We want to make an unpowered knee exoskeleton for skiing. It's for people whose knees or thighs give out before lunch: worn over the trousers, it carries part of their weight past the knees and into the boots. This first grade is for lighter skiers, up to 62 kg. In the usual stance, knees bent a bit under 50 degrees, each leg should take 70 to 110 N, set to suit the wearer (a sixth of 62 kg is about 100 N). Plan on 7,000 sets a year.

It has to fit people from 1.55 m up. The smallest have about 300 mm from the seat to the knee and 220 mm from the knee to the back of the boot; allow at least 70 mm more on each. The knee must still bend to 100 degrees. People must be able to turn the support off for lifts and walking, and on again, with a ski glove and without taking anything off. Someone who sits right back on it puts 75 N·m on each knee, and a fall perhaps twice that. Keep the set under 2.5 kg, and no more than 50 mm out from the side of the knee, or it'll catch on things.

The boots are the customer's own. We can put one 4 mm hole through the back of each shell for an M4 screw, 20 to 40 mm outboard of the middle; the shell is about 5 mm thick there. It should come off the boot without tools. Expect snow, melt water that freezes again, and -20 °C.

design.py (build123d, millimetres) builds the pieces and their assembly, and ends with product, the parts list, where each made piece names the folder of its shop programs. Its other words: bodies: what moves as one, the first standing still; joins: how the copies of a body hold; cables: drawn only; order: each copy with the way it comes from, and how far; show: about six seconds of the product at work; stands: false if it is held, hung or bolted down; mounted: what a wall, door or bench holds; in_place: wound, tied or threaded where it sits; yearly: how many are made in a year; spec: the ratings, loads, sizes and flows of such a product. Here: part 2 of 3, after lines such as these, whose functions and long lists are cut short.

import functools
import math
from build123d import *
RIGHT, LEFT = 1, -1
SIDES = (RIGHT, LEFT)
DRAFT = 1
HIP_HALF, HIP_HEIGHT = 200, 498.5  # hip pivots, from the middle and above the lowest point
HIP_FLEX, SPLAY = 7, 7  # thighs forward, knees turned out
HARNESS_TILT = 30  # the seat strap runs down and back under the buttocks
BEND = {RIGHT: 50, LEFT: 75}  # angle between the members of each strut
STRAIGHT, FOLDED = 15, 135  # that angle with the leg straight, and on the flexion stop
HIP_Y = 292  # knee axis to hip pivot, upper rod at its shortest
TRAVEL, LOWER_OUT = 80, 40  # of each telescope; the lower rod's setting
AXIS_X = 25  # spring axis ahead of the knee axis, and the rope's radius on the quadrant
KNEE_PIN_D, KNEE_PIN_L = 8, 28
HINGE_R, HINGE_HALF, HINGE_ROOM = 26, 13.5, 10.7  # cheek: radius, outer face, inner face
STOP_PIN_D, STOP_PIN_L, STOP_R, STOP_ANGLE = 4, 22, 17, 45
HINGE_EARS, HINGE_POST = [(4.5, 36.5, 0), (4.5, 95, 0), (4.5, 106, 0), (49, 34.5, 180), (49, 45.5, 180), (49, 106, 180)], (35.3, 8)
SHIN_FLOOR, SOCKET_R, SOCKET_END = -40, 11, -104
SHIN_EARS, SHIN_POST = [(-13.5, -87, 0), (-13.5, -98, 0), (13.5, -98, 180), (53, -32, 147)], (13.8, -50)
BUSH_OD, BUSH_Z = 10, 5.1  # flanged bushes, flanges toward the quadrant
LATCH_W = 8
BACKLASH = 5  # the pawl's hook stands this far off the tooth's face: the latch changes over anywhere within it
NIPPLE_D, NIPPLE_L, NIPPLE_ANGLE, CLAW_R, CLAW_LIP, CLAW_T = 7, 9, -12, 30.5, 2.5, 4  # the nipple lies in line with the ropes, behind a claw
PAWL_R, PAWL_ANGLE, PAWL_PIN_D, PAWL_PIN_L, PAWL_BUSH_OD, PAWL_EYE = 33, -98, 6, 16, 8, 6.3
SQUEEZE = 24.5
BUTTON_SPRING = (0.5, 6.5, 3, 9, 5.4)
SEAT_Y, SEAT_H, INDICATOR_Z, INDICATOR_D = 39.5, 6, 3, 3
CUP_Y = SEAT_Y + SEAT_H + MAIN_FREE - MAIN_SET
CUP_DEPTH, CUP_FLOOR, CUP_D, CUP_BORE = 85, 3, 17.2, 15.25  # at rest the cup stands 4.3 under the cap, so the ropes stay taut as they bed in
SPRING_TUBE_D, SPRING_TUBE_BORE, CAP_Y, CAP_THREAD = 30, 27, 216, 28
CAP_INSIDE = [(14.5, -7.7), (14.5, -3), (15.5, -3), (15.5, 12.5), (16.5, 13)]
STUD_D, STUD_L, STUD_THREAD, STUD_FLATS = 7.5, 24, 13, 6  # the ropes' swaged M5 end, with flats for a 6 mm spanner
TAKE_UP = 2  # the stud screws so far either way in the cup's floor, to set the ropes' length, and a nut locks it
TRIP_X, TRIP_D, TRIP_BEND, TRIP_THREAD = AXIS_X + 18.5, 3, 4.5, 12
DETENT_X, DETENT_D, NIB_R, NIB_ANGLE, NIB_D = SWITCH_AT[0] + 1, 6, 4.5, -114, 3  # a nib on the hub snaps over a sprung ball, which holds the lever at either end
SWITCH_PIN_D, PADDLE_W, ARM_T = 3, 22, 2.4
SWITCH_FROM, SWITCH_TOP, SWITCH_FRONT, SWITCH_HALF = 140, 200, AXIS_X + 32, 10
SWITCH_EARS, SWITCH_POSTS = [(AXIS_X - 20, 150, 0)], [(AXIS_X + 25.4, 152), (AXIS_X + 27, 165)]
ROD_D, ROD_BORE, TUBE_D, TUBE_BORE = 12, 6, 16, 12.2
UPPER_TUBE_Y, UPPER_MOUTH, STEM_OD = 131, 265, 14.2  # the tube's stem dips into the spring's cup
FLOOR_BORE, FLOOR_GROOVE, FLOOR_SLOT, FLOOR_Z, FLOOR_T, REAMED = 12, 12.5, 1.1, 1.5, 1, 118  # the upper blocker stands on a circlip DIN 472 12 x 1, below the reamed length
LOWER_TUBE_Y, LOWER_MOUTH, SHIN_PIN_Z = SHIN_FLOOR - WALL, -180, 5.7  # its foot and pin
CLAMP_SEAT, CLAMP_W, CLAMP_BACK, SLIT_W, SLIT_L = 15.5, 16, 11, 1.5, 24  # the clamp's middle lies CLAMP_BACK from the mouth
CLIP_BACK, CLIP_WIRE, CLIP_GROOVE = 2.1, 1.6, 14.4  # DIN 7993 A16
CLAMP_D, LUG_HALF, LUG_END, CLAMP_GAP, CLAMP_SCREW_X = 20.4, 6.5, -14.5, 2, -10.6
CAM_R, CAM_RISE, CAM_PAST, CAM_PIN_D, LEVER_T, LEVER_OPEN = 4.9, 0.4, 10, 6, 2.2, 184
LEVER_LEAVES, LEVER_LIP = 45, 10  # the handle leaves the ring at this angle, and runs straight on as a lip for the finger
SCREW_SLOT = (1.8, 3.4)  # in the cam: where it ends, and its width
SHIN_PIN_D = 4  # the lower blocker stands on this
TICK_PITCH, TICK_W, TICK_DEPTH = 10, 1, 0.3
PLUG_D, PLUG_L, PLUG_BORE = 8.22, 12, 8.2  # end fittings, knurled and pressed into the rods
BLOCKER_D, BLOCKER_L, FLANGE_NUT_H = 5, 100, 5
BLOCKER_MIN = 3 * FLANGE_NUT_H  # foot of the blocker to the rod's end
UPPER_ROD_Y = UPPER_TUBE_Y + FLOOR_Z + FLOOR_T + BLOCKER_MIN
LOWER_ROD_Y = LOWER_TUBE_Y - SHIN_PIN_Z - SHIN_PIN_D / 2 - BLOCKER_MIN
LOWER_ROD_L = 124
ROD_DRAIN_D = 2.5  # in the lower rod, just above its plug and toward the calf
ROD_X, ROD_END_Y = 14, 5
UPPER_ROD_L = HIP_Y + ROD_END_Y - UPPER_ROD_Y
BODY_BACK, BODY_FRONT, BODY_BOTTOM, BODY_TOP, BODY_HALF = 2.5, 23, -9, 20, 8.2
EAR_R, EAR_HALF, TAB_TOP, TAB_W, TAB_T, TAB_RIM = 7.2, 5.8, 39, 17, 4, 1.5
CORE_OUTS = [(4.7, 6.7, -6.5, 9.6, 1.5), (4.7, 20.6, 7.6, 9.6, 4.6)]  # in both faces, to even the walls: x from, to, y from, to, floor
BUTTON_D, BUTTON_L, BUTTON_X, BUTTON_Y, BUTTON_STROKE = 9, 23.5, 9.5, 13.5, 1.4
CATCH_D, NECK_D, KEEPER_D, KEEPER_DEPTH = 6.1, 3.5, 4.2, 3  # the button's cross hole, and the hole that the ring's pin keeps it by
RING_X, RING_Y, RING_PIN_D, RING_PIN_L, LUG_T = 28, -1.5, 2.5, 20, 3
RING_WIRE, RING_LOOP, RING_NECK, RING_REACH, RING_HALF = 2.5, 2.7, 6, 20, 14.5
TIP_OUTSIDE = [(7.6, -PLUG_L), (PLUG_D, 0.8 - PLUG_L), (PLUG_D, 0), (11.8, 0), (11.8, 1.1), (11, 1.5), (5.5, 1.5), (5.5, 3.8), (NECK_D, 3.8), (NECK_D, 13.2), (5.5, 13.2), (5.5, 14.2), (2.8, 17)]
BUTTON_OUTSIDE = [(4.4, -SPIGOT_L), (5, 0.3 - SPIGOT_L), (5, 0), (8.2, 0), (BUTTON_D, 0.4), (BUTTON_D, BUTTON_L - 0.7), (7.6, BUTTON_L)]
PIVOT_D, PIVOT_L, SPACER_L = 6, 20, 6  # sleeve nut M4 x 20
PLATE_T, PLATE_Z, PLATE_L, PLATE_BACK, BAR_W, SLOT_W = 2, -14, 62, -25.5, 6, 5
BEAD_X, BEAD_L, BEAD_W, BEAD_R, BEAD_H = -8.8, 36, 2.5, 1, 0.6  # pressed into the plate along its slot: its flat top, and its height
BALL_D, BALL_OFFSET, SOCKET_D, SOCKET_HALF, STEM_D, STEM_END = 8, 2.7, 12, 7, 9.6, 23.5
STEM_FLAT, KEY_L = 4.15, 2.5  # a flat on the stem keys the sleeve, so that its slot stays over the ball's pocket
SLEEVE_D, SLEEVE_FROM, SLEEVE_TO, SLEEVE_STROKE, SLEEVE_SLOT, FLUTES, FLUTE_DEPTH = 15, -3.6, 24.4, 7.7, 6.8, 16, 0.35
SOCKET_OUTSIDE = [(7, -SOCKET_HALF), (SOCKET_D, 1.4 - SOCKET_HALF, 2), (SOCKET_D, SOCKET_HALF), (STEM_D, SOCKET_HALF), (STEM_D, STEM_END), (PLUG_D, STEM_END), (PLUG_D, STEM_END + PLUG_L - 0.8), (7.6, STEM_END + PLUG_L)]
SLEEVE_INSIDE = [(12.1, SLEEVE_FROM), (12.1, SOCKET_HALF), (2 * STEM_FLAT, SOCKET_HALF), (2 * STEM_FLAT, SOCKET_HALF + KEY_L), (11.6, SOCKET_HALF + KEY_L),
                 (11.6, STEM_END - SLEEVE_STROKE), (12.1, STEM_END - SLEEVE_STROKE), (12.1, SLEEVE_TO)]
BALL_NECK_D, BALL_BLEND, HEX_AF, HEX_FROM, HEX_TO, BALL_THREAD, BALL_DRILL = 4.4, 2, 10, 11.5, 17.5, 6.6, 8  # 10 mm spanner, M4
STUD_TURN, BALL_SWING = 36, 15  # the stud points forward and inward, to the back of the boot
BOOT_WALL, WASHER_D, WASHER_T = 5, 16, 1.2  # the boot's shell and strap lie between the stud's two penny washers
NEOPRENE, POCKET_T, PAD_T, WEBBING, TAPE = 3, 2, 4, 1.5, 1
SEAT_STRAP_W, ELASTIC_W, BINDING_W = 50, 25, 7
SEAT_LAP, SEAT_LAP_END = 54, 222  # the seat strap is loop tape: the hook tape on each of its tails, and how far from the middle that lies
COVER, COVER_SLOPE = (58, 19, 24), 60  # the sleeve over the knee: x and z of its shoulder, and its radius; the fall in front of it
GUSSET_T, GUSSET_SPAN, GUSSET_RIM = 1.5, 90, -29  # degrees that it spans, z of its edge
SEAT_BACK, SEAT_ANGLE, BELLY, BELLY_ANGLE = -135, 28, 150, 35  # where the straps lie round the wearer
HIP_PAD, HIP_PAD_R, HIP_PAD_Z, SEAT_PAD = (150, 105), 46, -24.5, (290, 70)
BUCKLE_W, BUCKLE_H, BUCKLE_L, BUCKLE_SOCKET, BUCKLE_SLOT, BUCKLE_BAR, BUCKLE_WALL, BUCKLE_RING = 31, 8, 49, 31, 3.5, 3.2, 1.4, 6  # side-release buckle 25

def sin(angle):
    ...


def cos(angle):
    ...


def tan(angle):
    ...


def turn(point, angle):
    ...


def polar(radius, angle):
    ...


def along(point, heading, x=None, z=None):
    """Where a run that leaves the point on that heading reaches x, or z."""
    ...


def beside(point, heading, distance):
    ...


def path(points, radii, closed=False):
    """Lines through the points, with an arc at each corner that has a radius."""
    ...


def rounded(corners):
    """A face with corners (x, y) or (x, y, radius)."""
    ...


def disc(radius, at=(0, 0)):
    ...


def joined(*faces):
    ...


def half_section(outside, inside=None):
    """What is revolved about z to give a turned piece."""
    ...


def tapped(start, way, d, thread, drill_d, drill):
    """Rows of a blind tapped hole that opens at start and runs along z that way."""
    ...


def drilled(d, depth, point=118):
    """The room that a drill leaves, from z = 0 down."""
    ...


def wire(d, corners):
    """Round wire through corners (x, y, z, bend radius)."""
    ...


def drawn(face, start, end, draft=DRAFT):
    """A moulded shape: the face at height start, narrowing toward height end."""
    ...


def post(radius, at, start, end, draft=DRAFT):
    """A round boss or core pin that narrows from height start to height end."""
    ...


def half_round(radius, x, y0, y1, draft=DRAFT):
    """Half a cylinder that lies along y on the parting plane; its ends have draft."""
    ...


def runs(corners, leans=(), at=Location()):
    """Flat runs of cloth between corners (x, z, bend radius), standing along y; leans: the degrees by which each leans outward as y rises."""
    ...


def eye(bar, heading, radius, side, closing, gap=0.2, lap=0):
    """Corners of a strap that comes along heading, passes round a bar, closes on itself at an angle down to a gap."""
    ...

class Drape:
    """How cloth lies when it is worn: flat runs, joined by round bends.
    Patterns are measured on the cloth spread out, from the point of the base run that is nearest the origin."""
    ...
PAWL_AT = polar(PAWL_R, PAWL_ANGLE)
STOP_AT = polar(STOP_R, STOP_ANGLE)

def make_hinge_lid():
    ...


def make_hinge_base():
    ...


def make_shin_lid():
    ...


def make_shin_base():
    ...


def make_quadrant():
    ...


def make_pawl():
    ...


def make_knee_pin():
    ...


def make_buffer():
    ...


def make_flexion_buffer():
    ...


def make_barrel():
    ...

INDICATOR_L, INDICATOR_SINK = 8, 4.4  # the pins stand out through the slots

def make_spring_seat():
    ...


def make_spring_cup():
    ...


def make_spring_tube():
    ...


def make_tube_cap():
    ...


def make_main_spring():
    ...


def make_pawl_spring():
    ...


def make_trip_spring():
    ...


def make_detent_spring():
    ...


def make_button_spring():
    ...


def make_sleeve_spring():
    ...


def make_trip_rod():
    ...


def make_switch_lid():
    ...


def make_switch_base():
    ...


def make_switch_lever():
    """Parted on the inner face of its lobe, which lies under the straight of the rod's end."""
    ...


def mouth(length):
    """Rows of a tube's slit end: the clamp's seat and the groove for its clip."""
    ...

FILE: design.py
UPPER_TUBE_L, LOWER_TUBE_L = UPPER_MOUTH - UPPER_TUBE_Y, LOWER_TUBE_Y - LOWER_MOUTH
DIP = CAP_Y + CAP_INSIDE[1][1] - UPPER_TUBE_Y  # of the upper tube, below its seat in the cap
UPPER_TUBE_OUTSIDE = [(STEM_OD - 0.6, 0), (STEM_OD, 0.3), (STEM_OD, DIP), (15.1, DIP), (15.52, DIP + 0.8), (15.52, DIP + 16.5), (TUBE_D, DIP + 17), *mouth(UPPER_TUBE_L)]  # the seat is knurled
LOWER_TUBE_OUTSIDE = [(TUBE_D - 1, 0), (TUBE_D, 0.5), *mouth(LOWER_TUBE_L)]


def mouth_inside(length):
    return [(TUBE_BORE, length - 0.3), (TUBE_BORE + 0.6, length)]


UPPER_TUBE_INSIDE = [(FLOOR_BORE, 0), (FLOOR_BORE, FLOOR_Z), (FLOOR_GROOVE, FLOOR_Z), (FLOOR_GROOVE, FLOOR_Z + FLOOR_SLOT), (FLOOR_BORE, FLOOR_Z + FLOOR_SLOT),
                     (FLOOR_BORE, UPPER_TUBE_L - REAMED), (TUBE_BORE, UPPER_TUBE_L - REAMED), *mouth_inside(UPPER_TUBE_L)]
LOWER_TUBE_INSIDE = [(TUBE_BORE, 0), *mouth_inside(LOWER_TUBE_L)]


def clamp_tube(outside, inside, pin_z=None):
    length = outside[-1][1]
    with BuildPart() as tube:
        revolve(half_section(outside, inside), Axis.Z)
        if pin_z:
            with Locations(Pos(0, 0, pin_z) * Rot(90, 0, 0)):
                Hole(SHIN_PIN_D / 2)
        with BuildSketch(Plane.YZ):
            with Locations((0, length)):
                SlotOverall(2 * SLIT_L, SLIT_W, rotation=90)
        extrude(amount=-TUBE_D, mode=Mode.SUBTRACT)
    return tube.part


def make_upper_tube():
    return clamp_tube(UPPER_TUBE_OUTSIDE, UPPER_TUBE_INSIDE)


def make_lower_tube():
    return clamp_tube(LOWER_TUBE_OUTSIDE, LOWER_TUBE_INSIDE, SHIN_PIN_Z)


def ticks(shortest):
    """Where a rod's centimetre marks lie; the first stands at the tube's mouth when the rod is right in."""
    return [shortest + TICK_W - k * TICK_PITCH for k in range(TRAVEL // TICK_PITCH + 1)]


UPPER_TICKS, LOWER_TICKS = ticks(UPPER_MOUTH - UPPER_ROD_Y), ticks(LOWER_ROD_Y - LOWER_MOUTH)


def rod_rows(length):
    return ([(ROD_D - 1, 0), (ROD_D, 0.5), (ROD_D, length - 0.3), (ROD_D - 0.6, length)],
            [(ROD_BORE, 0), (ROD_BORE, length - PLUG_L - 1), (PLUG_BORE, length - PLUG_L - 1), (PLUG_BORE, length)])


ROD_DRAIN_Z = LOWER_ROD_L - PLUG_L - 1


def telescope_rod(length, marks, drain=None):
    with BuildPart() as rod:
        revolve(half_section(*rod_rows(length)), Axis.Z)
        with Locations(*[(ROD_D / 2, 0, z) for z in marks]):
            Box(2 * TICK_DEPTH, ROD_D, TICK_W, mode=Mode.SUBTRACT)
        if drain:
            add(drilled(ROD_DRAIN_D, ROD_D / 3).moved(Pos(-ROD_D / 2, 0, drain) * Rot(0, -90, 0)), mode=Mode.SUBTRACT)
    return rod.part


def make_upper_rod():
    return telescope_rod(UPPER_ROD_L, UPPER_TICKS)


def make_lower_rod():
    return telescope_rod(LOWER_ROD_L, LOWER_TICKS, ROD_DRAIN_Z)


def clamp_section():
    """The ring as it is extruded, before it is slit."""
    with BuildSketch() as section:
        Circle(CLAMP_D / 2)
        with Locations((LUG_END / 2, 0)):
            RectangleRounded(-LUG_END, 2 * LUG_HALF, 1)
        Circle(CLAMP_SEAT / 2 + 0.025, mode=Mode.SUBTRACT)
    return section.sketch.face()


def make_clamp_ring():
    section = clamp_section()
    with BuildPart() as ring:
        extrude(section, CLAMP_W / 2, both=True)
        with Locations((LUG_END, 0, 0)):
            Box(-2 * LUG_END, CLAMP_GAP, CLAMP_W, mode=Mode.SUBTRACT)
        with Locations(Pos(CLAMP_SCREW_X, 0, 0) * Rot(90, 0, 0)):
            Hole(1.6)
    return ring.part


CAM_AT = (CLAMP_SCREW_X, LUG_HALF + CAM_R + CAM_RISE * cos(CAM_PAST))


def make_clamp_lever():
    """Shut, the cam lies just past centre on the ring's lug, and the handle on the ring with its lip standing off. The origin is on the cam's pin."""
    def spot(radius, angle, corner=0, ahead=0):
        x, y = turn((radius, -ahead), angle)
        return (x - CAM_AT[0], y - CAM_AT[1], corner)

    inner = CLAMP_D / 2 + 0.05
    outer = inner + LEVER_T
    handle = [spot(inner, LEVER_LEAVES, 1, LEVER_LIP), spot(outer, LEVER_LEAVES, 1, LEVER_LIP), spot(outer / cos(18), LEVER_LEAVES + 18, outer), (0.4, CAM_R - 0.45), (0, 0),
              spot(inner / cos(16), 137), spot(inner / cos(19), LEVER_LEAVES + 57, inner), spot(inner / cos(19), LEVER_LEAVES + 19, inner)]
    side = joined(rounded(handle), disc(CAM_R, polar(CAM_RISE, -90 - CAM_PAST)))
    with BuildPart() as lever:
        for s in SIDES:
            add(drawn(side, 0, s * CLAMP_W / 2, DRAFT / 2))
        Hole(CAM_PIN_D / 2 + 0.05)
        with Locations((SCREW_SLOT[0], 0, 0)):
            Box(2 * CAM_R, 3 * CAM_R, SCREW_SLOT[1], align=(Align.MAX, Align.CENTER, Align.CENTER), mode=Mode.SUBTRACT)
    return lever.part


CAM_PIN_OUTSIDE = [(CAM_PIN_D - 0.8, -CLAMP_W / 2), (CAM_PIN_D, 0.4 - CLAMP_W / 2), (CAM_PIN_D, CLAMP_W / 2 - 0.4), (CAM_PIN_D - 0.8, CLAMP_W / 2)]


def make_cam_pin():
    with BuildPart() as pin:
        revolve(half_section(CAM_PIN_OUTSIDE), Axis.Z)
        with Locations(Rot(90, 0, 0)):
            Hole(1.5)  # M3
    return pin.part


# ======== Harness connector
def rod_core():
    """The connector's bores from below: for the rod, its tip and the ring's pin."""
    floor = ROD_END_Y + TIP_OUTSIDE[5][1]
    rows = [(ROD_D + 1.3, BODY_BOTTOM - 1), (ROD_D + 1.3, BODY_BOTTOM), (ROD_D + 0.35, BODY_BOTTOM + 0.5), (ROD_D + 0.05, floor), (5.9, floor), (5.6, floor + 16)]
    return [Solid.revolve(half_section(rows), 360, Axis.Z).moved(Pos(ROD_X, 0, 0) * Rot(-90, 0, 0)),
            Solid.make_cylinder(RING_PIN_D / 2, 17, Plane((RING_X, BODY_BOTTOM - 1, 0), z_dir=(0, 1, 0)))]


def button_core():
    back = BUTTON_X - BUTTON_SPRING[4]
    return Solid.make_cone(BUTTON_D / 2 + 0.04, BUTTON_D / 2 + 0.22, BODY_FRONT + 0.5 - back, Plane((back, BUTTON_Y, 0), z_dir=(1, 0, 0)))


def make_connector():
    tab = ROD_X - 2.5

    def tab_face(inset):
        half, foot, top = TAB_W / 2 - inset, BODY_TOP + (4.3 if inset else -1), TAB_TOP - inset
        return rounded([(tab - half, foot), (tab + half, foot), (tab + half, top, 6 - inset), (tab - half, top, 6 - inset)])

    with BuildPart() as connector:
        add(drawn(rounded([(BODY_BACK, BODY_BOTTOM, 2), (BODY_FRONT, BODY_BOTTOM, 2), (BODY_FRONT, BODY_TOP, 2), (BODY_BACK, BODY_TOP, 2)]), 0, BODY_HALF))
        fillet(connector.faces().sort_by(Axis.Z)[-1].edges(), 1.6)
        add(post(6.5, (0, 0), BODY_HALF, EAR_HALF), mode=Mode.SUBTRACT)
        add(drawn(joined(disc(EAR_R), rounded([(0, -EAR_R), (5, -EAR_R), (5, EAR_R), (0, EAR_R)])), 0, EAR_HALF))
        add(half_round(4.8, ROD_X, BODY_TOP - 1, BODY_TOP + 4))
        add(drawn(tab_face(0), 0, TAB_T / 2 + 1))
        add(drawn(tab_face(TAB_RIM), TAB_T / 2 + 1.5, TAB_T / 2), mode=Mode.SUBTRACT)  # leaves a raised rim
        for y in (BODY_BOTTOM, 2 * RING_Y - BODY_BOTTOM - LUG_T):  # lugs for the ring's pin
            add(drawn(rounded([(BODY_FRONT - 3, y), (RING_X + 3.5, y, 1), (RING_X + 3.5, y + LUG_T, 1), (BODY_FRONT - 3, y + LUG_T)]), 0, 3.5))
        with BuildSketch():  # a suspender hooks in here
            with Locations((tab, BODY_TOP + 7)):
                SlotOverall(12, 2.5)
            with Locations((tab + 1.5, TAB_TOP - 5)):
                Circle(2)
        extrude(amount=TAB_T, mode=Mode.SUBTRACT)
        add(post(PIVOT_D / 2 + 0.1, (0, 0), 0, BODY_HALF, 0), mode=Mode.SUBTRACT)
        for x0, x1, y0, y1, floor in CORE_OUTS:
            add(drawn(rounded([(x0, y0, 0.8), (x1, y0, 0.8), (x1, y1, 0.8), (x0, y1, 0.8)]), BODY_HALF, floor), mode=Mode.SUBTRACT)
        mirror(about=Plane.XY)
        add(rod_core(), mode=Mode.SUBTRACT)
        add(button_core(), mode=Mode.SUBTRACT)
    return connector.part


CATCH_Z = ROD_X + (CATCH_D - NECK_D) / 2 - BUTTON_X  # along the button: the cross hole's edge lies in the tip's neck
KEEPER_Z = RING_X + BUTTON_STROKE / 2 - BUTTON_X


def make_button():
    with BuildPart() as button:
        revolve(half_section(BUTTON_OUTSIDE), Axis.Z)
        with Locations(Pos(0, 0, CATCH_Z) * Rot(90, 0, 0)):
            Hole(CATCH_D / 2)
        add(drilled(KEEPER_D, KEEPER_DEPTH).moved(Pos(0, -BUTTON_D / 2, KEEPER_Z) * Rot(90, 0, 0)), mode=Mode.SUBTRACT)
    return button.part


def make_rod_tip():
    with BuildPart() as tip:
        revolve(half_section(TIP_OUTSIDE), Axis.Z)
    return tip.part


def on_ring(x, y):
    """A point of the strap ring's bow, which is tilted to follow the harness."""
    x, y = turn((x, y), HARNESS_TILT - HIP_FLEX)
    return (RING_NECK + x, y, 0)


def ring_half(s):
    return [(*on_ring(RING_REACH, s * 0.5), 0), (*on_ring(RING_REACH, s * RING_HALF), 3), (*on_ring(RING_REACH - 9, s * RING_HALF), 3),
            (RING_NECK, 0, s * RING_LOOP, 3), (-RING_LOOP, 0, s * RING_LOOP, RING_LOOP)]


STRAP_RING = ring_half(1) + ring_half(-1)[::-1]


def make_strap_ring():
    with BuildPart() as ring:
        add(wire(RING_WIRE, STRAP_RING))
    return ring.part


PLATE_OUTLINE = [(PLATE_BACK, -PLATE_L / 2, 5), (-11, -PLATE_L / 2, 6), (11.5, 0, 8), (-11, PLATE_L / 2, 6), (PLATE_BACK, PLATE_L / 2, 5)]
PLATE_SLOT = [(PLATE_BACK + BAR_W + x, y * (SEAT_STRAP_W / 2 + 1), 1.5) for x, y in [(0, -1), (SLOT_W, -1), (SLOT_W, 1), (0, 1)]]


def make_strap_plate():
    with BuildPart() as plate:
        extrude(rounded(PLATE_OUTLINE), PLATE_T)
        bead = rounded(strip(BEAD_X - BEAD_W / 2 - BEAD_H, BEAD_X + BEAD_W / 2 + BEAD_H, BEAD_L + 2 * BEAD_H, radius=BEAD_R + BEAD_H))
        add(drawn(bead, PLATE_T, PLATE_T + BEAD_H, 45))
        add(drawn(bead, 0, BEAD_H, 45), mode=Mode.SUBTRACT)
        extrude(rounded(PLATE_SLOT), PLATE_T, mode=Mode.SUBTRACT)
        Hole(PIVOT_D / 2 + 0.1)
    return plate.part


# ======== Boot end
POCKET_D = BALL_D + 0.1
POCKET_DEPTH = SOCKET_D / 2 - BALL_OFFSET + BALL_D / 2 / sin(59) - POCKET_D / 2 * tan(31)  # the ball lies in the drill's cone


def make_ball_socket():
    with BuildPart() as socket:
        revolve(half_section(SOCKET_OUTSIDE), Axis.Z)
        add(drilled(POCKET_D, POCKET_DEPTH).moved(Pos(SOCKET_D / 2, 0, 0) * Rot(0, 90, 0)), mode=Mode.SUBTRACT)
        with Locations((STEM_FLAT, 0, SOCKET_HALF)):
            Box(STEM_D, STEM_D, STEM_END - SOCKET_HALF, align=(Align.MIN, Align.CENTER, Align.MIN), mode=Mode.SUBTRACT)
    return socket.part


def fluted_section():
    step = 360 / FLUTES
    return [polar(SLEEVE_D / 2 - deep, step * (k + share)) for k in range(FLUTES) for share, deep in [(-0.22, 0), (0.22, 0), (0.4, FLUTE_DEPTH), (0.6, FLUTE_DEPTH)]]


SLEEVE_ENDS = [(SLEEVE_D - 1.4, SLEEVE_FROM), (SLEEVE_D + 0.2, SLEEVE_FROM + 0.8), (SLEEVE_D + 0.2, SLEEVE_TO - 0.8), (SLEEVE_D - 1.4, SLEEVE_TO)]


def key_section():
    """The sleeve's hole on the flatted stem."""
    with BuildSketch() as section:
        Circle(STEM_D / 2 + 0.08)
        with Locations((STEM_FLAT + 0.08, 0)):
            Rectangle(STEM_D, STEM_D, align=(Align.MIN, Align.CENTER), mode=Mode.SUBTRACT)
    return section.sketch.face()


def make_socket_sleeve():
    key = key_section()
    with BuildPart() as sleeve:
        extrude(rounded(fluted_section()).moved(Pos(0, 0, SLEEVE_FROM)), SLEEVE_TO - SLEEVE_FROM)
        revolve(half_section(SLEEVE_ENDS, SLEEVE_INSIDE), Axis.Z, mode=Mode.INTERSECT)
        extrude(key, SLEEVE_TO, mode=Mode.SUBTRACT)
        with BuildSketch(Plane.YZ):  # passes the stud's neck, but not its ball
            with Locations((0, SLEEVE_FROM)):
                SlotCenterToCenter(2 * (1 - SLEEVE_FROM), SLEEVE_SLOT, rotation=90)
        extrude(amount=SLEEVE_D, mode=Mode.SUBTRACT)
    return sleeve.part


def ball_stud_line():
    """The stud's outline from the ball's crown to the hexagon's far face, as (radius, z)."""
    ball, neck = BALL_D / 2, BALL_NECK_D / 2
    blend = math.degrees(math.acos((neck + BALL_BLEND) / (ball + BALL_BLEND)))
    centre = Vector(*polar(ball + BALL_BLEND, blend))
    leaves, waist = Vector(*polar(ball, blend)), centre - Vector(BALL_BLEND, 0)
    corners = [(neck, 5.4, 3), (4.6, HEX_FROM, 0), (6, HEX_FROM + 0.8, 0), (6, HEX_TO - 0.8, 0), (4.6, HEX_TO, 0)]
    return [Edge.make_three_point_arc((0, -ball), (ball, 0), leaves), Edge.make_three_point_arc(leaves, centre - Vector(*polar(BALL_BLEND, blend / 2)), waist),
            *path([waist, *(Vector(*c[:2]) for c in corners)], [0, *(c[2] for c in corners)])]


def make_ball_stud():
    inside = [Vector(d / 2, z) for d, z in [(9.2, HEX_TO), *tapped(HEX_TO, -1, 4, BALL_THREAD, 3.3, BALL_DRILL), (0, -BALL_D / 2)]]
    section = Plane.XZ * Face(Wire(ball_stud_line() + path(inside, [0] * len(inside))))
    with BuildPart() as stud:
        revolve(section, Axis.Z)
        with BuildSketch():
            RegularPolygon(HEX_AF / 2, 6, major_radius=False)
        extrude(amount=HEX_TO, both=True, mode=Mode.INTERSECT)
    return stud.part


# ======== Cloth, drawn for the right leg as it is worn; the left is its mirror image. Each piece: how it lies, its pattern, thickness, height above that lie, and any openings.
def knee_edge(lie, way, end):
    """The edges of the thigh and shin panels meet with the leg straight, and stand back behind the knee."""
    return [(-17, -way * 13.4), (0, 0), *((x, way * lie.point(x, 0).X * tan(STRAIGHT / 2)) for x in (COVER[0], end))]


def strip(x0, x1, width, y=0, radius=1):
    return [(x0, y - width / 2, radius), (x1, y - width / 2, radius), (x1, y + width / 2, radius), (x0, y + width / 2, radius)]


def edging(corners):
    """The pattern of a binding along a panel's edge, which runs through the corners with the cloth on its right."""
    points = [Vector(*c[:2]) for c in corners]
    ways = [(b - a).normalized() for a, b in zip(points, points[1:])]
    radii = [0, *((*c, 0)[2] for c in corners[1:-1]), 0]
    outer, inner = [], []
    for point, radius, before, after in zip(points, radii, ways[:1] + ways, ways + ways[-1:]):
        inside = point + (before + after).cross(Vector(0, 0, 1)) * (BINDING_W / (1 + before.dot(after)))
        outer.append((point.X, point.Y, radius))
        inner.append((inside.X, inside.Y, radius and radius + math.copysign(BINDING_W, before.cross(after).Z)))
    return outer + inner[::-1]


PAD_LIE = Drape(runs([(-45, -20.5), (69, -20.5, 70), (117, -54)]))
POCKET_LIE = Drape(runs([(-25, -26), (-25, COVER[1], 12), COVER, along(COVER, -COVER_SLOPE, z=-40)], (-9, -0.35, 0)), 1)
SLEEVE_LIE = Drape(runs([(-22, -26), (-22, 50.4, 9), (73.4, 50.4, 9), (73.4, -26)], (-7.5, -9.2, -8.5)), 1)
STRAP_LIE = Drape(runs([(53, 7.6), (127, -61.4, 68), (102, -163, 68), (-12, -163, 68), (-46.3, -74, 38), (-13.4, 22)], (0, 0, 0, 0, -8.5)))
TAB_FOOT = beside(COVER, -COVER_SLOPE, POCKET_T)
TAB_LIE = Drape(runs([TAB_FOOT, (*along(TAB_FOOT, -COVER_SLOPE, z=-11.6), 20), (129, -59.2)]), 1)
SHIN_LIE = Drape(runs([(91.4, -28.8), (108.5, -58.5, 55), (62.4, -142, 46), (2.8, -142, 50), (-25, -101.6, 50), (-25, COVER[1], 11), COVER, (*along(COVER, -COVER_SLOPE, z=-58.6), 50), (59.4, -137, 41), (5.4, -137, 45), (-15.2, -107)],
                      (-3, -1.7, 4.4, 6.5, 4, 1.9, -3, -1.7, 4.4, 6.5)), 5)
SHEATH_LIE = Drape(runs([(-25, -12), (16, -12, 14), (32, 19)]))
STRAP_TOP, STRAP_BOTTOM, STRAP_FROM, POCKET_END = 145, 53, 75, 110.5
POCKET_HEM = 59  # behind the knee, above the flexion stop
PAD_TOP = [(5, 250), (5, 278, 24), (89, 278, 58), (96.2, 152)]
KEY_WAY = [(AXIS_X + s * x, y, r) for s in SIDES for x, y, r in [(26, 29, 4), (26, 39, 4), (9, 39, 3), (9, 61, 5)][::s]]
SWITCH_WINDOW = [(POCKET_END, 152), (21, 152, 26), (21, 190, 20), (27, 199)]
SLEEVE_MOUTH = [(-14, 245), (25, 238), (60.2, 246)]
FLAP_END = [(444, 141), (304, 127, 200), (200, 147, 42), (200, 55, 42), (304, 35, 200), (444, 49)]
SHIN_EDGE = [knee_edge(SHIN_LIE, 1, POCKET_END)[-1], (132, 22, 30), (178, 2, 120), (272, -52, 10), (258, -126, 10), (143, -92, 150), (66, -120, 60), (30, -160, 22),
             (-35, -160, 25), (-92, -148, 100), (-247, -146, 36), (-265, -56, 36), (-142, -84, 200), (-63, -64, 40), (-28, -58)]


def thigh_pad(s):
    """The opening lets the key reach the barrel, and shows the scale, with the strut in its wrap"""
    return PAD_LIE, [*PAD_TOP[1:3], (98, 120, 300), (91, 50, 60), (66, -14, 40), (20, -36, 25), (-20, -22, 15), (-23, 12), (5, 190)], NEOPRENE, 0, KEY_WAY


def pad_binding(s):
    return PAD_LIE, edging(PAD_TOP), TAPE, NEOPRENE


def strut_pocket(s):
    """Open round the switch, and behind the knee, where the strut goes in."""
    return POCKET_LIE, [(-53.5, POCKET_HEM), (-9, POCKET_HEM, 8), *knee_edge(POCKET_LIE, -1, POCKET_END), *SWITCH_WINDOW, (32, 208), (-27.5, 207)], POCKET_T, 0

def window_binding(s):
    return POCKET_LIE, edging(SWITCH_WINDOW[::-1]), TAPE, POCKET_T


def knee_binding(s):
    return POCKET_LIE, edging([(POCKET_END, STRAP_BOTTOM - 8), (POCKET_END, -10)]), TAPE, POCKET_T


def top_sleeve(s):
    return SLEEVE_LIE, [(-24.2, 210), (25, 203), (70.8, 215), *SLEEVE_MOUTH[::-1]], POCKET_T, 0


def sleeve_binding(s):
    return SLEEVE_LIE, edging(SLEEVE_MOUTH), TAPE, POCKET_T


def front_strap(s):
    return STRAP_LIE, [(STRAP_FROM, STRAP_TOP, 2), (154, 141, 200), (304, 127, 15), (304, 35, 15), (154, 49, 200), (STRAP_FROM, STRAP_BOTTOM, 2)], NEOPRENE, 0


def tab_binding(s):
    """Over the seam between the front strap and its tab."""
    return STRAP_LIE, edging([(STRAP_FROM, STRAP_BOTTOM), (STRAP_FROM, STRAP_TOP - 0.5)]), TAPE, NEOPRENE


def thigh_loop(s):
    return STRAP_LIE, [(93, 119, 1), (154, 116, 200), (294, 103, 1), (294, 63, 1), (154, 76, 200), (93, 79, 1)], TAPE, NEOPRENE


def thigh_hook(s):
    """Under the rear strap's end"""
    return STRAP_LIE, [(214, 110, 4), (274, 105, 4), (274, 65, 4), (214, 70, 4)], TAPE, NEOPRENE + TAPE


def rear_strap(s):
    return STRAP_LIE, [(488, STRAP_TOP, 2), *FLAP_END[1:-1], (487, POCKET_HEM, 2)], NEOPRENE, NEOPRENE + 2 * TAPE


def strap_binding(s):
    return STRAP_LIE, edging(FLAP_END[::-1]), TAPE, 2 * NEOPRENE + 2 * TAPE


def front_tab(s):
    return TAB_LIE, strip(44, 92, STRAP_TOP - STRAP_BOTTOM, (STRAP_TOP + STRAP_BOTTOM) / 2, 2), TAPE, 0


def rear_tab(s):
    return STRAP_LIE, [(486, STRAP_TOP - 1, 2), (446, 140, 2), (445, 54, 2), (485, POCKET_HEM + 1, 2)], TAPE, 2 * NEOPRENE + 2 * TAPE


def shin_wrap(s):
    return SHIN_LIE, [(*along(SHIN_EDGE[-1], 10, x=-18), 6), *knee_edge(SHIN_LIE, 1, POCKET_END), *SHIN_EDGE[1:-1]], NEOPRENE, 0


def shin_binding(s):
    return SHIN_LIE, edging(SHIN_EDGE), TAPE, NEOPRENE


def shin_loop(s):
    """A band right round the calf."""
    upper, lower = [(-218, -84, 1), (-95, -100, 200), (5, -110, 60), (143, -40, 150), (256, -69, 1)], [(249, -106, 1), (143, -78, 150), (54, -118, 60), (18, -146, 30), (-95, -138, 200), (-218, -124, 1)]
    return SHIN_LIE, upper + lower, TAPE, NEOPRENE


def shin_hook(s):
    """Under the flap's end"""
    return SHIN_LIE, [(-246, -93, 4), (-196, -98, 4), (-196, -136, 4), (-241, -131, 4)], TAPE, -TAPE


def tube_sheath(s):
    """With the wrap it makes a tunnel 120 round, which the cam clamp passes"""
    return SHEATH_LIE, [(-17.4, -108), (44.1, -108), (42.5, -150), (-14.5, -150)], POCKET_T, 0


def sewn(piece, s):
    lie, pattern, thickness, lift, *openings = piece(s)
    face = Face(rounded(pattern).outer_wire(), [rounded(corners).outer_wire() for corners in openings])
    with BuildPart() as cloth:
        add(lie.panel(face, thickness, lift))
        if s == LEFT:
            mirror(about=Plane.XY, mode=Mode.REPLACE)
    return cloth.part


def dome(depth, rim=GUSSET_RIM):
    """The half section of the sleeve over the knee, so far under its panels."""
    x, z, radius = COVER
    shoulder = (x - depth * tan(COVER_SLOPE / 2), z - depth)
    return [(0, z - depth), (*shoulder, radius - depth), along(shoulder, -COVER_SLOPE, z=rim)]


def make_knee_gusset():
    with BuildPart() as gusset:
        revolve(Plane.XZ * rounded(dome(0) + dome(GUSSET_T)[::-1]), Axis.Z, GUSSET_SPAN)
    return gusset.part


def webbing(lie, width):
    with BuildPart() as strap:
        extrude(lie.section(-width / 2, 0, WEBBING), width, dir=(0, 1, 0))
    return strap.part


def make_right_thigh_pad():
    return sewn(thigh_pad, RIGHT)


def make_left_thigh_pad():
    return sewn(thigh_pad, LEFT)


def make_right_strut_pocket():
    return sewn(strut_pocket, RIGHT)


def make_left_strut_pocket():
    return sewn(strut_pocket, LEFT)


def make_right_top_sleeve():
    return sewn(top_sleeve, RIGHT)


def make_left_top_sleeve():
    return sewn(top_sleeve, LEFT)


def make_right_front_strap():
    return sewn(front_strap, RIGHT)


def make_left_front_strap():
    return sewn(front_strap, LEFT)


def make_right_thigh_loop():
    return sewn(thigh_loop, RIGHT)


def make_left_thigh_loop():
    return sewn(thigh_loop, LEFT)


def make_right_thigh_hook():
    return sewn(thigh_hook, RIGHT)


def make_left_thigh_hook():
    return sewn(thigh_hook, LEFT)


def make_right_rear_strap():
    return sewn(rear_strap, RIGHT)


def make_left_rear_strap():
    return sewn(rear_strap, LEFT)


def make_right_front_tab():
    return sewn(front_tab, RIGHT)


def make_left_front_tab():
    return sewn(front_tab, LEFT)


def make_right_rear_tab():
    return sewn(rear_tab, RIGHT)


def make_left_rear_tab():
    return sewn(rear_tab, LEFT)


def make_right_shin_wrap():
    return sewn(shin_wrap, RIGHT)


def make_left_shin_wrap():
    return sewn(shin_wrap, LEFT)


def make_right_shin_loop():
    return sewn(shin_loop, RIGHT)


def make_left_shin_loop():
    return sewn(shin_loop, LEFT)


def make_right_shin_hook():
    return sewn(shin_hook, RIGHT)


def make_left_shin_hook():
    return sewn(shin_hook, LEFT)


def make_right_tube_sheath():
    return sewn(tube_sheath, RIGHT)


def make_left_tube_sheath():
    return sewn(tube_sheath, LEFT)


# The harness: x forward and up along the seat strap, z to the right, origin midway between the hip pivots.
def other_side(corners):
    return [(x, -z, *rest) for x, z, *rest in corners[::-1]]


LOOP_R = 2.5  # where webbing passes round a bar
PLATE_BAR = (PLATE_BACK + BAR_W - 1.5, HIP_HALF + PLATE_Z + 1.7)
SEAT_CORNER = (*along(beside(PLATE_BAR, SEAT_ANGLE, -LOOP_R), SEAT_ANGLE, x=SEAT_BACK), 90)
SEAT_HALF = [*eye(PLATE_BAR, SEAT_ANGLE, LOOP_R, -1, 12, TAPE, SEAT_LAP + 4)[::-1], SEAT_CORNER]
SEAT_LIE = Drape(runs(SEAT_HALF + other_side(SEAT_HALF)), 4)
SEAT_PAD_LIE = Drape(runs([SEAT_HALF[-2][:2], SEAT_CORNER, *other_side([SEAT_HALF[-2][:2], SEAT_CORNER])]), 1)
PAD_CORNER = along(beside(PLATE_BAR, SEAT_ANGLE, -LOOP_R - WEBBING - PAD_T), SEAT_ANGLE, z=HIP_HALF + HIP_PAD_Z - PAD_T)
PAD_FRONT, PAD_ANGLE = (42, PAD_CORNER[1]), 30
HIP_PAD_LIE = Drape(runs([along(PAD_CORNER, SEAT_ANGLE, x=-90), (*PAD_CORNER, 30), (*PAD_FRONT, 50), along(PAD_FRONT, -PAD_ANGLE, x=90)]), 1)
RING_BAR = turn((RING_X + on_ring(RING_REACH, 0)[0], RING_Y + on_ring(RING_REACH, 0)[1]), HIP_FLEX - HARNESS_TILT)
BUCKLE_BAR_Z = BUCKLE_L / 2 - BUCKLE_BAR + 0.9
FRONT_LIE = Drape(runs([*eye((RING_BAR[0], HIP_HALF), 180 - BELLY_ANGLE, WEBBING, -1, 6)[::-1], (*along(beside((RING_BAR[0], HIP_HALF), -BELLY_ANGLE, WEBBING), -BELLY_ANGLE, x=BELLY), 70),
                        *eye((BELLY - LOOP_R, BUCKLE_BAR_Z), -90, LOOP_R, 1, 10)]), 3)
GROIN, LEFT_GROIN = [Pos(0, -62, 0) * Rot(0, 0, -24) * Rot(-26 * s, 0, 0) for s in SIDES]  # the planes of the leg loops
GROIN_LIE = Drape(runs([beside(along(PAD_FRONT, -PAD_ANGLE, x=x), -PAD_ANGLE, -WEBBING) for x in (30, 90)], at=GROIN.inverse())
                  + runs([(100, HIP_HALF + 5, 35), (108, 70, 45), (48, 14, 60), (-130, 14)])
                  + [(*runs([(SEAT_BACK + 2 * WEBBING + NEOPRENE, z) for z in (0, 90)], at=GROIN.inverse())[0][:2], 25)], 3)


def groin_loop(s):
    return GROIN_LIE, strip(-283, 178, ELASTIC_W), WEBBING, 0


def seat_pad(s):
    return SEAT_PAD_LIE, strip(-SEAT_PAD[0] / 2, SEAT_PAD[0] / 2, SEAT_PAD[1], radius=15), NEOPRENE, WEBBING


def hip_pad(s):
    return HIP_PAD_LIE, strip(-HIP_PAD[0] / 2, HIP_PAD[0] / 2, HIP_PAD[1], radius=HIP_PAD_R), PAD_T, 0


def hip_binding(s):
    """It runs out where the seat strap lies on the pad."""
    front, top, r = HIP_PAD[0] / 2, HIP_PAD[1] / 2, HIP_PAD_R
    half = [(r - front - r * sin(45), top - r + r * cos(45), 0), (r - front - r * tan(22.5), top, r), (front, top, r)]
    return HIP_PAD_LIE, edging(half + [(x, -y, radius) for x, y, radius in half[::-1]]), TAPE, PAD_T


def seat_hook(s):
    """On the strap's tail, which is drawn through the plate as far as the wearer needs."""
    return SEAT_PAD_LIE, strip(-SEAT_LAP_END, SEAT_LAP - SEAT_LAP_END, SEAT_STRAP_W), TAPE, -TAPE


def make_seat_hook():
    return sewn(seat_hook, RIGHT)


def make_right_groin_loop():
    return sewn(groin_loop, RIGHT)


def make_left_groin_loop():
    return sewn(groin_loop, LEFT)


def make_seat_pad():
    return sewn(seat_pad, RIGHT)


def make_hip_pad():
    return sewn(hip_pad, RIGHT)


def make_seat_strap():
    return webbing(SEAT_LIE, SEAT_STRAP_W)


def make_front_elastic():
    return webbing(FRONT_LIE, ELASTIC_W)


# ======== Bought parts
def cut_socket(top, across, deep):
    extrude(rounded([polar(across / 2 / cos(30), 60 * k) for k in range(6)]).moved(Pos(0, 0, top)), -deep, mode=Mode.SUBTRACT)


def shank(d, length):
    return [(0.77 * d, -length), (d, 0.12 * d - length), (d, 0)]


def make_tapping_screw():
    with BuildPart() as screw:
        revolve(half_section([(0.6, -13), (2.9, -10.7), (2.9, 0), (5.5, 0), (5.5, 2.4, 1)]), Axis.Z)
        with Locations((0, 0, 2.4)):
            Box(3, 0.6, 2.6, mode=Mode.SUBTRACT)
            Box(0.6, 3, 2.6, mode=Mode.SUBTRACT)
    return screw.part


def make_cap_screw():
    with BuildPart() as screw:
        revolve(half_section([*shank(3, 20), (5.5, 0), (5.5, 2.7), (5, 3)]), Axis.Z)
        cut_socket(3, 2.5, 1.65)
    return screw.part


def make_button_screw(length):
    with BuildPart() as screw:
        revolve(half_section([*shank(4, length), (7.6, 0), (7.6, 0.35), (6, 1.7, 3), (3.1, 2.2)]), Axis.Z)
        cut_socket(2.2, 2.5, 1.3)
    return screw.part


def hex_nut(d, across, high, crown=(), depth=None):
    """A hexagon nut, with the rows of its crown if it has one; depth: of a blind thread."""
    rows = [(across, 0), (1.16 * across, 0.06 * across), (1.16 * across, high - 0.06 * across), (across, high), *crown]
    inside = [(d, 0), (d, depth), (0, depth), (0, rows[-1][1])] if depth else [(d, 0), (d, rows[-1][1])]
    with BuildPart() as nut:
        revolve(half_section(rows, inside), Axis.Z)
        with BuildSketch():
            RegularPolygon(across / 2 + 0.001, 6, major_radius=False)
        extrude(amount=rows[-1][1], mode=Mode.INTERSECT)
    return nut.part


def make_dome_nut():
    return hex_nut(3, 5.5, 2.4, [(5.2, 2.4), (5.2, 6, 2.4)], 3.6)


def make_flange_nut():
    with BuildPart() as nut:
        with BuildSketch():
            RegularPolygon(4, 6, major_radius=False)
        extrude(amount=FLANGE_NUT_H)
        revolve(half_section([(11.8, 0), (11.8, 1), (7.9, 1.85)]), Axis.Z)
        Hole(BLOCKER_D / 2)
    return nut.part


def make_washer(bore, outer, thick):
    with BuildPart() as washer:
        revolve(half_section([(outer, 0), (outer, thick)], [(bore, 0), (bore, thick)]), Axis.Z)
    return washer.part


def make_dowel(d, length):
    with BuildPart() as dowel:
        revolve(half_section([(0.8 * d, 0), (d, 0.1 * d), (d, length - 0.1 * d), (0.8 * d, length)]), Axis.Z)
    return dowel.part


def make_spring_pin(d, length, wall):
    with BuildPart() as pin:
        revolve(half_section([(d - wall, -length), (d, 0.6 - length), (d, -0.6), (d - wall, 0)], [(d - 2 * wall, -length), (d - 2 * wall, 0)]), Axis.Z)
        with Locations((0, -d / 2, -length / 2)):
            Box(0.12 * d, d, length, mode=Mode.SUBTRACT)
    return pin.part


def make_threaded_rod():
    with BuildPart() as rod:
        revolve(half_section(shank(BLOCKER_D, BLOCKER_L)), Axis.Z)
    return rod.part


def make_flanged_bush():
    with BuildPart() as bush:
        revolve(half_section([(9.1, -4.5), (BUSH_OD, -3.7), (BUSH_OD, 0), (15, 0), (15, 1, 0.2)], [(KNEE_PIN_D, -4.5), (KNEE_PIN_D, 0.7), (KNEE_PIN_D + 0.6, 1)]), Axis.Z)
    return bush.part


def make_wrapped_bush():
    with BuildPart() as bush:
        revolve(half_section([(9.55, 0), (BUSH_OD, 0.6), (BUSH_OD, LATCH_W - 0.6), (9.55, LATCH_W)], [(8.4, 0), (KNEE_PIN_D, 0.2), (KNEE_PIN_D, LATCH_W - 0.2), (8.4, LATCH_W)]), Axis.Z)
        with Locations((0, -BUSH_OD / 2, 0)):
            Box(0.18, BUSH_OD, 3 * LATCH_W, mode=Mode.SUBTRACT)  # the joint
    return bush.part


def make_pawl_bush():
    with BuildPart() as bush:
        revolve(half_section([(PAWL_BUSH_OD - 0.6, 0), (PAWL_BUSH_OD, 0.5), (PAWL_BUSH_OD, LATCH_W)], [(PAWL_PIN_D + 0.06, 0), (PAWL_PIN_D + 0.06, LATCH_W)]), Axis.Z)
    return bush.part


def make_circlip():
    outer, lug, width, hole, gap = FLOOR_GROOVE / 2, 3.4, 1.7, 1.5, 3.6
    reach, across = outer - lug + hole, gap / 2 + hole  # a plier hole, from the middle of the ring and of the gap
    angle = math.degrees(math.asin(across / reach))
    with BuildPart() as ring:
        with BuildSketch() as flat:
            Circle(outer + width)
            with Locations((0, -0.2 * width)):
                Circle(outer - 0.8 * width, mode=Mode.SUBTRACT)  # the ring thins toward its lugs
            with Locations(Rot(0, 0, angle) * Pos(-gap / 4, -outer)):
                Rectangle(2 * hole + gap / 2, 2 * lug)
            mirror(about=Plane.YZ)
            Circle(outer, mode=Mode.INTERSECT)
            Rectangle(gap, 2 * outer, align=(Align.CENTER, Align.MAX), mode=Mode.SUBTRACT)
            fillet(flat.vertices(), 0.2 * width)
            with Locations(*[(s * across, -reach * cos(angle)) for s in SIDES]):
                Circle(hole / 2, mode=Mode.SUBTRACT)
        extrude(amount=FLOOR_T)
    return ring.part


def make_detent_ball():
    with BuildPart() as ball:
        Sphere(DETENT_D / 2)
    return ball.part


def make_sleeve_nut():
    with BuildPart() as nut:
        revolve(half_section([(PIVOT_D - 0.6, -PIVOT_L), (PIVOT_D, 0.3 - PIVOT_L), (PIVOT_D, 0), (12, 0), (12, 1.5, 0.9)], [(4, -PIVOT_L), (4, -2.5), (0, -2.5), (0, 1.5)]), Axis.Z)
        cut_socket(1.5, 3, 3)
    return nut.part


def make_snap_ring():
    gap = math.degrees(2 * math.asin(3.5 / TUBE_D))
    with BuildPart() as ring:
        Torus(TUBE_D / 2, CLIP_WIRE / 2, major_angle=360 - gap, rotation=(0, 0, gap / 2))
    return ring.part


def make_rope_stud():
    with BuildPart() as stud:
        revolve(half_section([(6.2, -STUD_L), (STUD_D, 3 - STUD_L), (STUD_D, 0), (5, 0), (5, STUD_THREAD - 0.5), (4, STUD_THREAD)]), Axis.Z)
        with Locations(*[(s * (STUD_FLATS + 2) / 2, 0, -5) for s in SIDES]):
            Box(2, STUD_D, 6, mode=Mode.SUBTRACT)
    return stud.part


def make_rope_nipple():
    with BuildPart() as nipple:
        revolve(half_section([(NIPPLE_D - 1.2, -NIPPLE_L), (NIPPLE_D, 0.6 - NIPPLE_L), (NIPPLE_D, 0)]), Axis.Z)
    return nipple.part


def make_label():
    with BuildPart() as label:
        with BuildSketch():
            RegularPolygon(2.9, 6, major_radius=False)
            RegularPolygon(2.755, 6, major_radius=False, mode=Mode.SUBTRACT)
        extrude(amount=3.1)
    return label.part


def make_buckle_socket():
    deep = BUCKLE_SOCKET - 1.6 * BUCKLE_BAR - BUCKLE_SLOT  # the pocket for the prongs
    with BuildPart() as socket:
        with BuildSketch():
            with Locations((-BUCKLE_SOCKET / 2, 0)):
                RectangleRounded(BUCKLE_SOCKET, BUCKLE_W, 0.1 * BUCKLE_W)
            for side in SIDES:  # bays where fingers reach the prongs
                with Locations((-BUCKLE_RING - 0.45 * (deep - BUCKLE_RING), side * BUCKLE_W * 0.62)):
                    Ellipse(0.42 * (deep - BUCKLE_RING), 0.27 * BUCKLE_W, mode=Mode.SUBTRACT)
        extrude(amount=BUCKLE_H)
        with BuildSketch(Plane.XZ):  # thinner towards the strap
            Polygon((0, 0), (0, BUCKLE_H), (-deep * 0.7, BUCKLE_H), (-BUCKLE_SOCKET, 0.72 * BUCKLE_H), (-BUCKLE_SOCKET, 0.28 * BUCKLE_H), (-deep * 0.7, 0), align=None)
        extrude(amount=BUCKLE_W, both=True, mode=Mode.INTERSECT)
        with Locations((-deep / 2, 0, BUCKLE_H / 2)):
            Box(deep, 0.84 * BUCKLE_W, BUCKLE_H - 2 * BUCKLE_WALL, mode=Mode.SUBTRACT)
        with Locations((-BUCKLE_RING - 0.43 * (deep - BUCKLE_RING), 0, BUCKLE_H / 2)):  # windows at the sides
            Box(0.86 * (deep - BUCKLE_RING), BUCKLE_W + 1, BUCKLE_H - 2 * BUCKLE_WALL, mode=Mode.SUBTRACT)
        with Locations((BUCKLE_BAR + BUCKLE_SLOT / 2 - BUCKLE_SOCKET, 0)):
            Box(BUCKLE_SLOT, ELASTIC_W + 1, 3 * BUCKLE_H, mode=Mode.SUBTRACT)
    return socket.part


def make_buckle_plug():
    tip, base = BUCKLE_SOCKET - 1.6 * BUCKLE_BAR - BUCKLE_SLOT - 1, BUCKLE_L - BUCKLE_SOCKET
    arm, thick, hook = 0.42 * BUCKLE_W - 0.2, 0.09 * BUCKLE_W, -BUCKLE_RING - 0.2
    with BuildPart() as plug:
        with BuildSketch(Plane.XY.offset(BUCKLE_WALL + 0.2)):
            for side in SIDES:  # prongs, each with a shoulder behind the socket's mouth
                with BuildLine():
                    Polyline((1, side * (arm - thick)), (1, side * arm), (hook, side * arm), (hook, side * BUCKLE_W / 2))
                    Spline((hook, side * BUCKLE_W / 2), (-0.5 * (BUCKLE_RING + tip), side * 0.47 * BUCKLE_W), (-tip, side * 0.24 * BUCKLE_W))
                    Polyline((-tip, side * 0.24 * BUCKLE_W), (-tip, side * 0.17 * BUCKLE_W), (-0.5 * (BUCKLE_RING + tip), side * (arm - thick)), (1, side * (arm - thick)))
                make_face()
            with Locations((1 - tip * 0.42, 0)):
                Rectangle(tip * 0.84, 0.12 * BUCKLE_W)  # the guide between them
        extrude(amount=BUCKLE_H - 2 * BUCKLE_WALL - 0.4)
        with BuildSketch(Plane.XZ):  # the half that stays outside
            Polygon((0.1, 0), (0.1, BUCKLE_H), (0.2 * base, BUCKLE_H), (base, 0.7 * BUCKLE_H), (base, 0.3 * BUCKLE_H), (0.2 * base, 0), align=None)
        extrude(amount=BUCKLE_W / 2, both=True)
        fillet(plug.edges().group_by(Axis.X)[-1].filter_by(Axis.Z), 0.1 * BUCKLE_W)
        with Locations(*[(base - BUCKLE_BAR - BUCKLE_SLOT / 2 - k * (BUCKLE_BAR + BUCKLE_SLOT), 0) for k in (0, 1)]):
            Box(BUCKLE_SLOT, ELASTIC_W + 1, 3 * BUCKLE_H, mode=Mode.SUBTRACT)
    return plug.part


# ======== Where everything stands
PELVIS = Plane((0, 0, HIP_HEIGHT), x_dir=(0, -1, 0), z_dir=(-1, 0, 0)).location
HARNESS = PELVIS * Rot(0, 0, HARNESS_TILT)
UPWARD, DOWNWARD, FORWARD = Rot(-90, 0, 0), Rot(90, 0, 0), Rot(0, 90, 0)  # the ways in which a turned piece's z points
OVER = Rot(180, 0, 0)
WOUND = {s: BEND[s] - STRAIGHT - BACKLASH for s in SIDES}  # how far each quadrant has turned from its stop
DRAWN_IN = {s: AXIS_X * math.radians(WOUND[s]) for s in SIDES}
PRELOAD = {s: SQUEEZE - DRAWN_IN[s] for s in SIDES}


def hip(s):
    return HARNESS * Pos(0, 0, s * HIP_HALF)


def outward(s):
    """Keeps x, and turns z away from the wearer."""
    return Location() if s == RIGHT else OVER


def connector(s):
    return hip(s) * Rot(0, 0, HIP_FLEX - HARNESS_TILT)


def thigh(s):
    return connector(s) * Pos(ROD_X, 0, 0) * Rot(0, -s * SPLAY, 0) * Pos(-AXIS_X, -HIP_Y, 0)


def shin(s):
    return thigh(s) * Rot(0, 0, -BEND[s])


def quadrant_at(s):
    return thigh(s) * Rot(0, 0, -WOUND[s])


def nipple_at(s):
    """On the claw's face, z along the rope."""
    return quadrant_at(s) * Rot(0, 0, NIPPLE_ANGLE) * Pos(AXIS_X, 0, 0) * UPWARD


def pawl_at(s):
    return shin(s) * Rot(0, 0, STRAIGHT) * Pos(*PAWL_AT)


def on_axis(s, y):
    return thigh(s) * Pos(AXIS_X, y, 0) * UPWARD


def on_shin(s, y):
    return shin(s) * Pos(0, y, 0) * DOWNWARD


def cup_at(s):
    return on_axis(s, CUP_Y - DRAWN_IN[s])


def stud_at(s):
    return cup_at(s) * Pos(0, 0, -CUP_DEPTH - TAKE_UP)


def detent_at(s, y):
    return thigh(s) * Pos(DETENT_X, y, 0) * UPWARD


def trip_at(s, y):
    return thigh(s) * Pos(TRIP_X, y, 0)


def clamp_at(s, upper):
    """A cam clamp, its lever outward."""
    return (thigh(s) * Pos(AXIS_X, UPPER_MOUTH - CLAMP_BACK, 0) if upper else shin(s) * Pos(0, LOWER_MOUTH + CLAMP_BACK, 0)) * Rot(90 * s, 0, 0)


def blocker_at(s, upper):
    """The foot of a blocker, z toward its rod."""
    return on_axis(s, UPPER_ROD_Y - BLOCKER_MIN) if upper else on_shin(s, LOWER_ROD_Y + BLOCKER_MIN)


def blocker_nuts(s, upper):
    return blocker_at(s, upper) * Pos(0, 0, BLOCKER_MIN + (0 if upper else LOWER_OUT))


def socket_at(s):
    """The ball's level on the lower rod's axis: z toward the knee, x toward the boot."""
    return shin(s) * Pos(0, LOWER_ROD_Y - LOWER_OUT - LOWER_ROD_L - STEM_END, 0) * Rot(0, s * STUD_TURN, 0) * UPWARD


def ball_at(s):
    """The ball's centre: z toward the boot, y up."""
    return socket_at(s) * Pos(BALL_OFFSET, 0, 0) * FORWARD * Rot(0, 0, 90)


def ball_washers(s):
    return [ball_at(s) * Pos(0, 0, z) for z in (HEX_TO, HEX_TO + WASHER_T + BOOT_WALL)]


CLAMPS = [(s, upper) for s in SIDES for upper in (True, False)]
SHELL_SCREWS = [(thigh, HINGE_EARS + [HINGE_POST]), (shin, SHIN_EARS + [SHIN_POST]), (thigh, SWITCH_EARS + SWITCH_POSTS)]
BUCKLE = HARNESS * Pos(BELLY - LOOP_R - BUCKLE_H / 2, RING_BAR[1], BUCKLE_L / 2 - BUCKLE_SOCKET) * FORWARD
PIVOT_END = PLATE_Z + PIVOT_L

if __name__ == "__main__":
    hinge_lid, hinge_base, shin_lid, shin_base, switch_lid, switch_base = make_hinge_lid(), make_hinge_base(), make_shin_lid(), make_shin_base(), make_switch_lid(), make_switch_base()
    quadrant, pawl, knee_pin, buffer, barrel, spring_seat = make_quadrant(), make_pawl(), make_knee_pin(), make_buffer(), make_barrel(), make_spring_seat()
    spring_cup, spring_tube, tube_cap, trip_rod, switch_lever = make_spring_cup(), make_spring_tube(), make_tube_cap(), make_trip_rod(), make_switch_lever()
    main_spring, pawl_spring, trip_spring, button_spring, sleeve_spring = make_main_spring(), make_pawl_spring(), make_trip_spring(), make_button_spring(), make_sleeve_spring()
    upper_tube, lower_tube, upper_rod, lower_rod = make_upper_tube(), make_lower_tube(), make_upper_rod(), make_lower_rod()
    clamp_ring, clamp_lever, cam_pin = make_clamp_ring(), make_clamp_lever(), make_cam_pin()
    connector_body, button, rod_tip, strap_ring, strap_plate = make_connector(), make_button(), make_rod_tip(), make_strap_ring(), make_strap_plate()
    ball_socket, socket_sleeve, ball_stud = make_ball_socket(), make_socket_sleeve(), make_ball_stud()
    hip_cushion, hip_edge, front_elastic, tail_hook, knee_gusset = make_hip_pad(), sewn(hip_binding, RIGHT), make_front_elastic(), make_seat_hook(), make_knee_gusset()
    shell_screw, cap_screw, short_screw, long_screw = make_tapping_screw(), make_cap_screw(), make_button_screw(8), make_button_screw(12)
    flanged_bush, wrapped_bush, thrust_washer, spacer = make_flanged_bush(), make_wrapped_bush(), make_washer(8.4, 16, 1), make_washer(6.4, 12, SPACER_L)
    wide_washer, washer, sleeve_nut, snap_ring = make_washer(4.3, 12, 1), make_washer(4.3, WASHER_D, WASHER_T), make_sleeve_nut(), make_snap_ring()
    stop_pin, pawl_pin, ring_pin = make_dowel(STOP_PIN_D, STOP_PIN_L), make_dowel(PAWL_PIN_D, PAWL_PIN_L), make_dowel(RING_PIN_D, RING_PIN_L)
    indicator, switch_pin, shin_pin = make_spring_pin(INDICATOR_D, INDICATOR_L, 0.6), make_dowel(SWITCH_PIN_D, 2 * SWITCH_HALF), make_spring_pin(SHIN_PIN_D, 2 * SOCKET_R, 0.8)
    flexion_buffer, pawl_bush, circlip, detent_ball, detent_spring = make_flexion_buffer(), make_pawl_bush(), make_circlip(), make_detent_ball(), make_detent_spring()
    rope_stud, rope_nipple, rope_nut = make_rope_stud(), make_rope_nipple(), hex_nut(5, 8, 4.7)
    thin_nut, dome_nut, label = hex_nut(3, 5.5, 1.5), make_dome_nut(), make_label()
    threaded_rod, flange_nut, boot_wall = make_threaded_rod(), make_flange_nut(), make_washer(4.1, WASHER_D + 4, BOOT_WALL)
    assembly = Compound(children=[
        HARNESS * make_seat_strap(),  # Seat strap-1
        *[HARNESS * outward(s) * tail_hook for s in SIDES],  # Seat hook
        HARNESS * make_seat_pad(),  # Seat pad-1
        *[HARNESS * outward(s) * hip_cushion for s in SIDES],  # Hip pad
        *[HARNESS * outward(s) * hip_edge for s in SIDES],  # Hip binding
        HARNESS * GROIN * make_right_groin_loop(),  # Right groin loop-1
        HARNESS * LEFT_GROIN * make_left_groin_loop(),  # Left groin loop-1
        *[HARNESS * Pos(0, RING_BAR[1], 0) * outward(s) * front_elastic for s in SIDES],  # Front elastic
        BUCKLE * make_buckle_socket(),  # Buckle socket-1
        BUCKLE * make_buckle_plug(),  # Buckle plug-1
        *[hip(s) * outward(s) * Pos(0, 0, PLATE_Z) * strap_plate for s in SIDES],  # Strap plate
        *[hip(s) * outward(s) * Pos(0, 0, PLATE_Z) * OVER * sleeve_nut for s in SIDES],  # Hip pivot
        *[hip(s) * outward(s) * Pos(0, 0, PLATE_Z + PLATE_T + 0.1) * spacer for s in SIDES],  # Hip spacer
        *[hip(s) * outward(s) * Pos(0, 0, PIVOT_END) * wide_washer for s in SIDES],  # Hip washer
        *[hip(s) * outward(s) * Pos(0, 0, PIVOT_END + 1) * short_screw for s in SIDES],  # Hip screw
        *[connector(s) * connector_body for s in SIDES],  # Connector
        *[connector(s) * Pos(BUTTON_X, BUTTON_Y, 0) * FORWARD * button for s in SIDES],  # Button
        *[connector(s) * Pos(BUTTON_X - BUTTON_SPRING[4], BUTTON_Y, 0) * FORWARD * button_spring for s in SIDES],  # Button spring
        *[connector(s) * Pos(RING_X, BODY_BOTTOM, 0) * UPWARD * ring_pin for s in SIDES],  # Ring pin
        *[connector(s) * Pos(RING_X, RING_Y, 0) * strap_ring for s in SIDES],  # Strap ring
        *[on_axis(s, HIP_Y + ROD_END_Y) * rod_tip for s in SIDES],  # Rod tip
        *[on_axis(s, UPPER_ROD_Y) * Rot(0, 0, -90 * s) * upper_rod for s in SIDES],  # Upper rod
        *[thigh(s) * hinge_lid for s in SIDES],  # Hinge lid
        *[thigh(s) * hinge_base for s in SIDES],  # Hinge base
        *[thigh(s) * OVER * Pos(0, 0, KNEE_PIN_L / 2) * knee_pin for s in SIDES],  # Knee pin
        *[thigh(s) * Pos(0, 0, KNEE_PIN_L / 2) * wide_washer for s in SIDES],  # Knee washer
        *[thigh(s) * Pos(0, 0, KNEE_PIN_L / 2 + 1) * short_screw for s in SIDES],  # Knee screw
        *[thigh(s) * outward(k) * Pos(0, 0, HINGE_ROOM - 1) * thrust_washer for s in SIDES for k in SIDES],  # Thrust washer
        *[thigh(s) * Pos(*STOP_AT, -STOP_PIN_L / 2) * stop_pin for s in SIDES],  # Stop pin
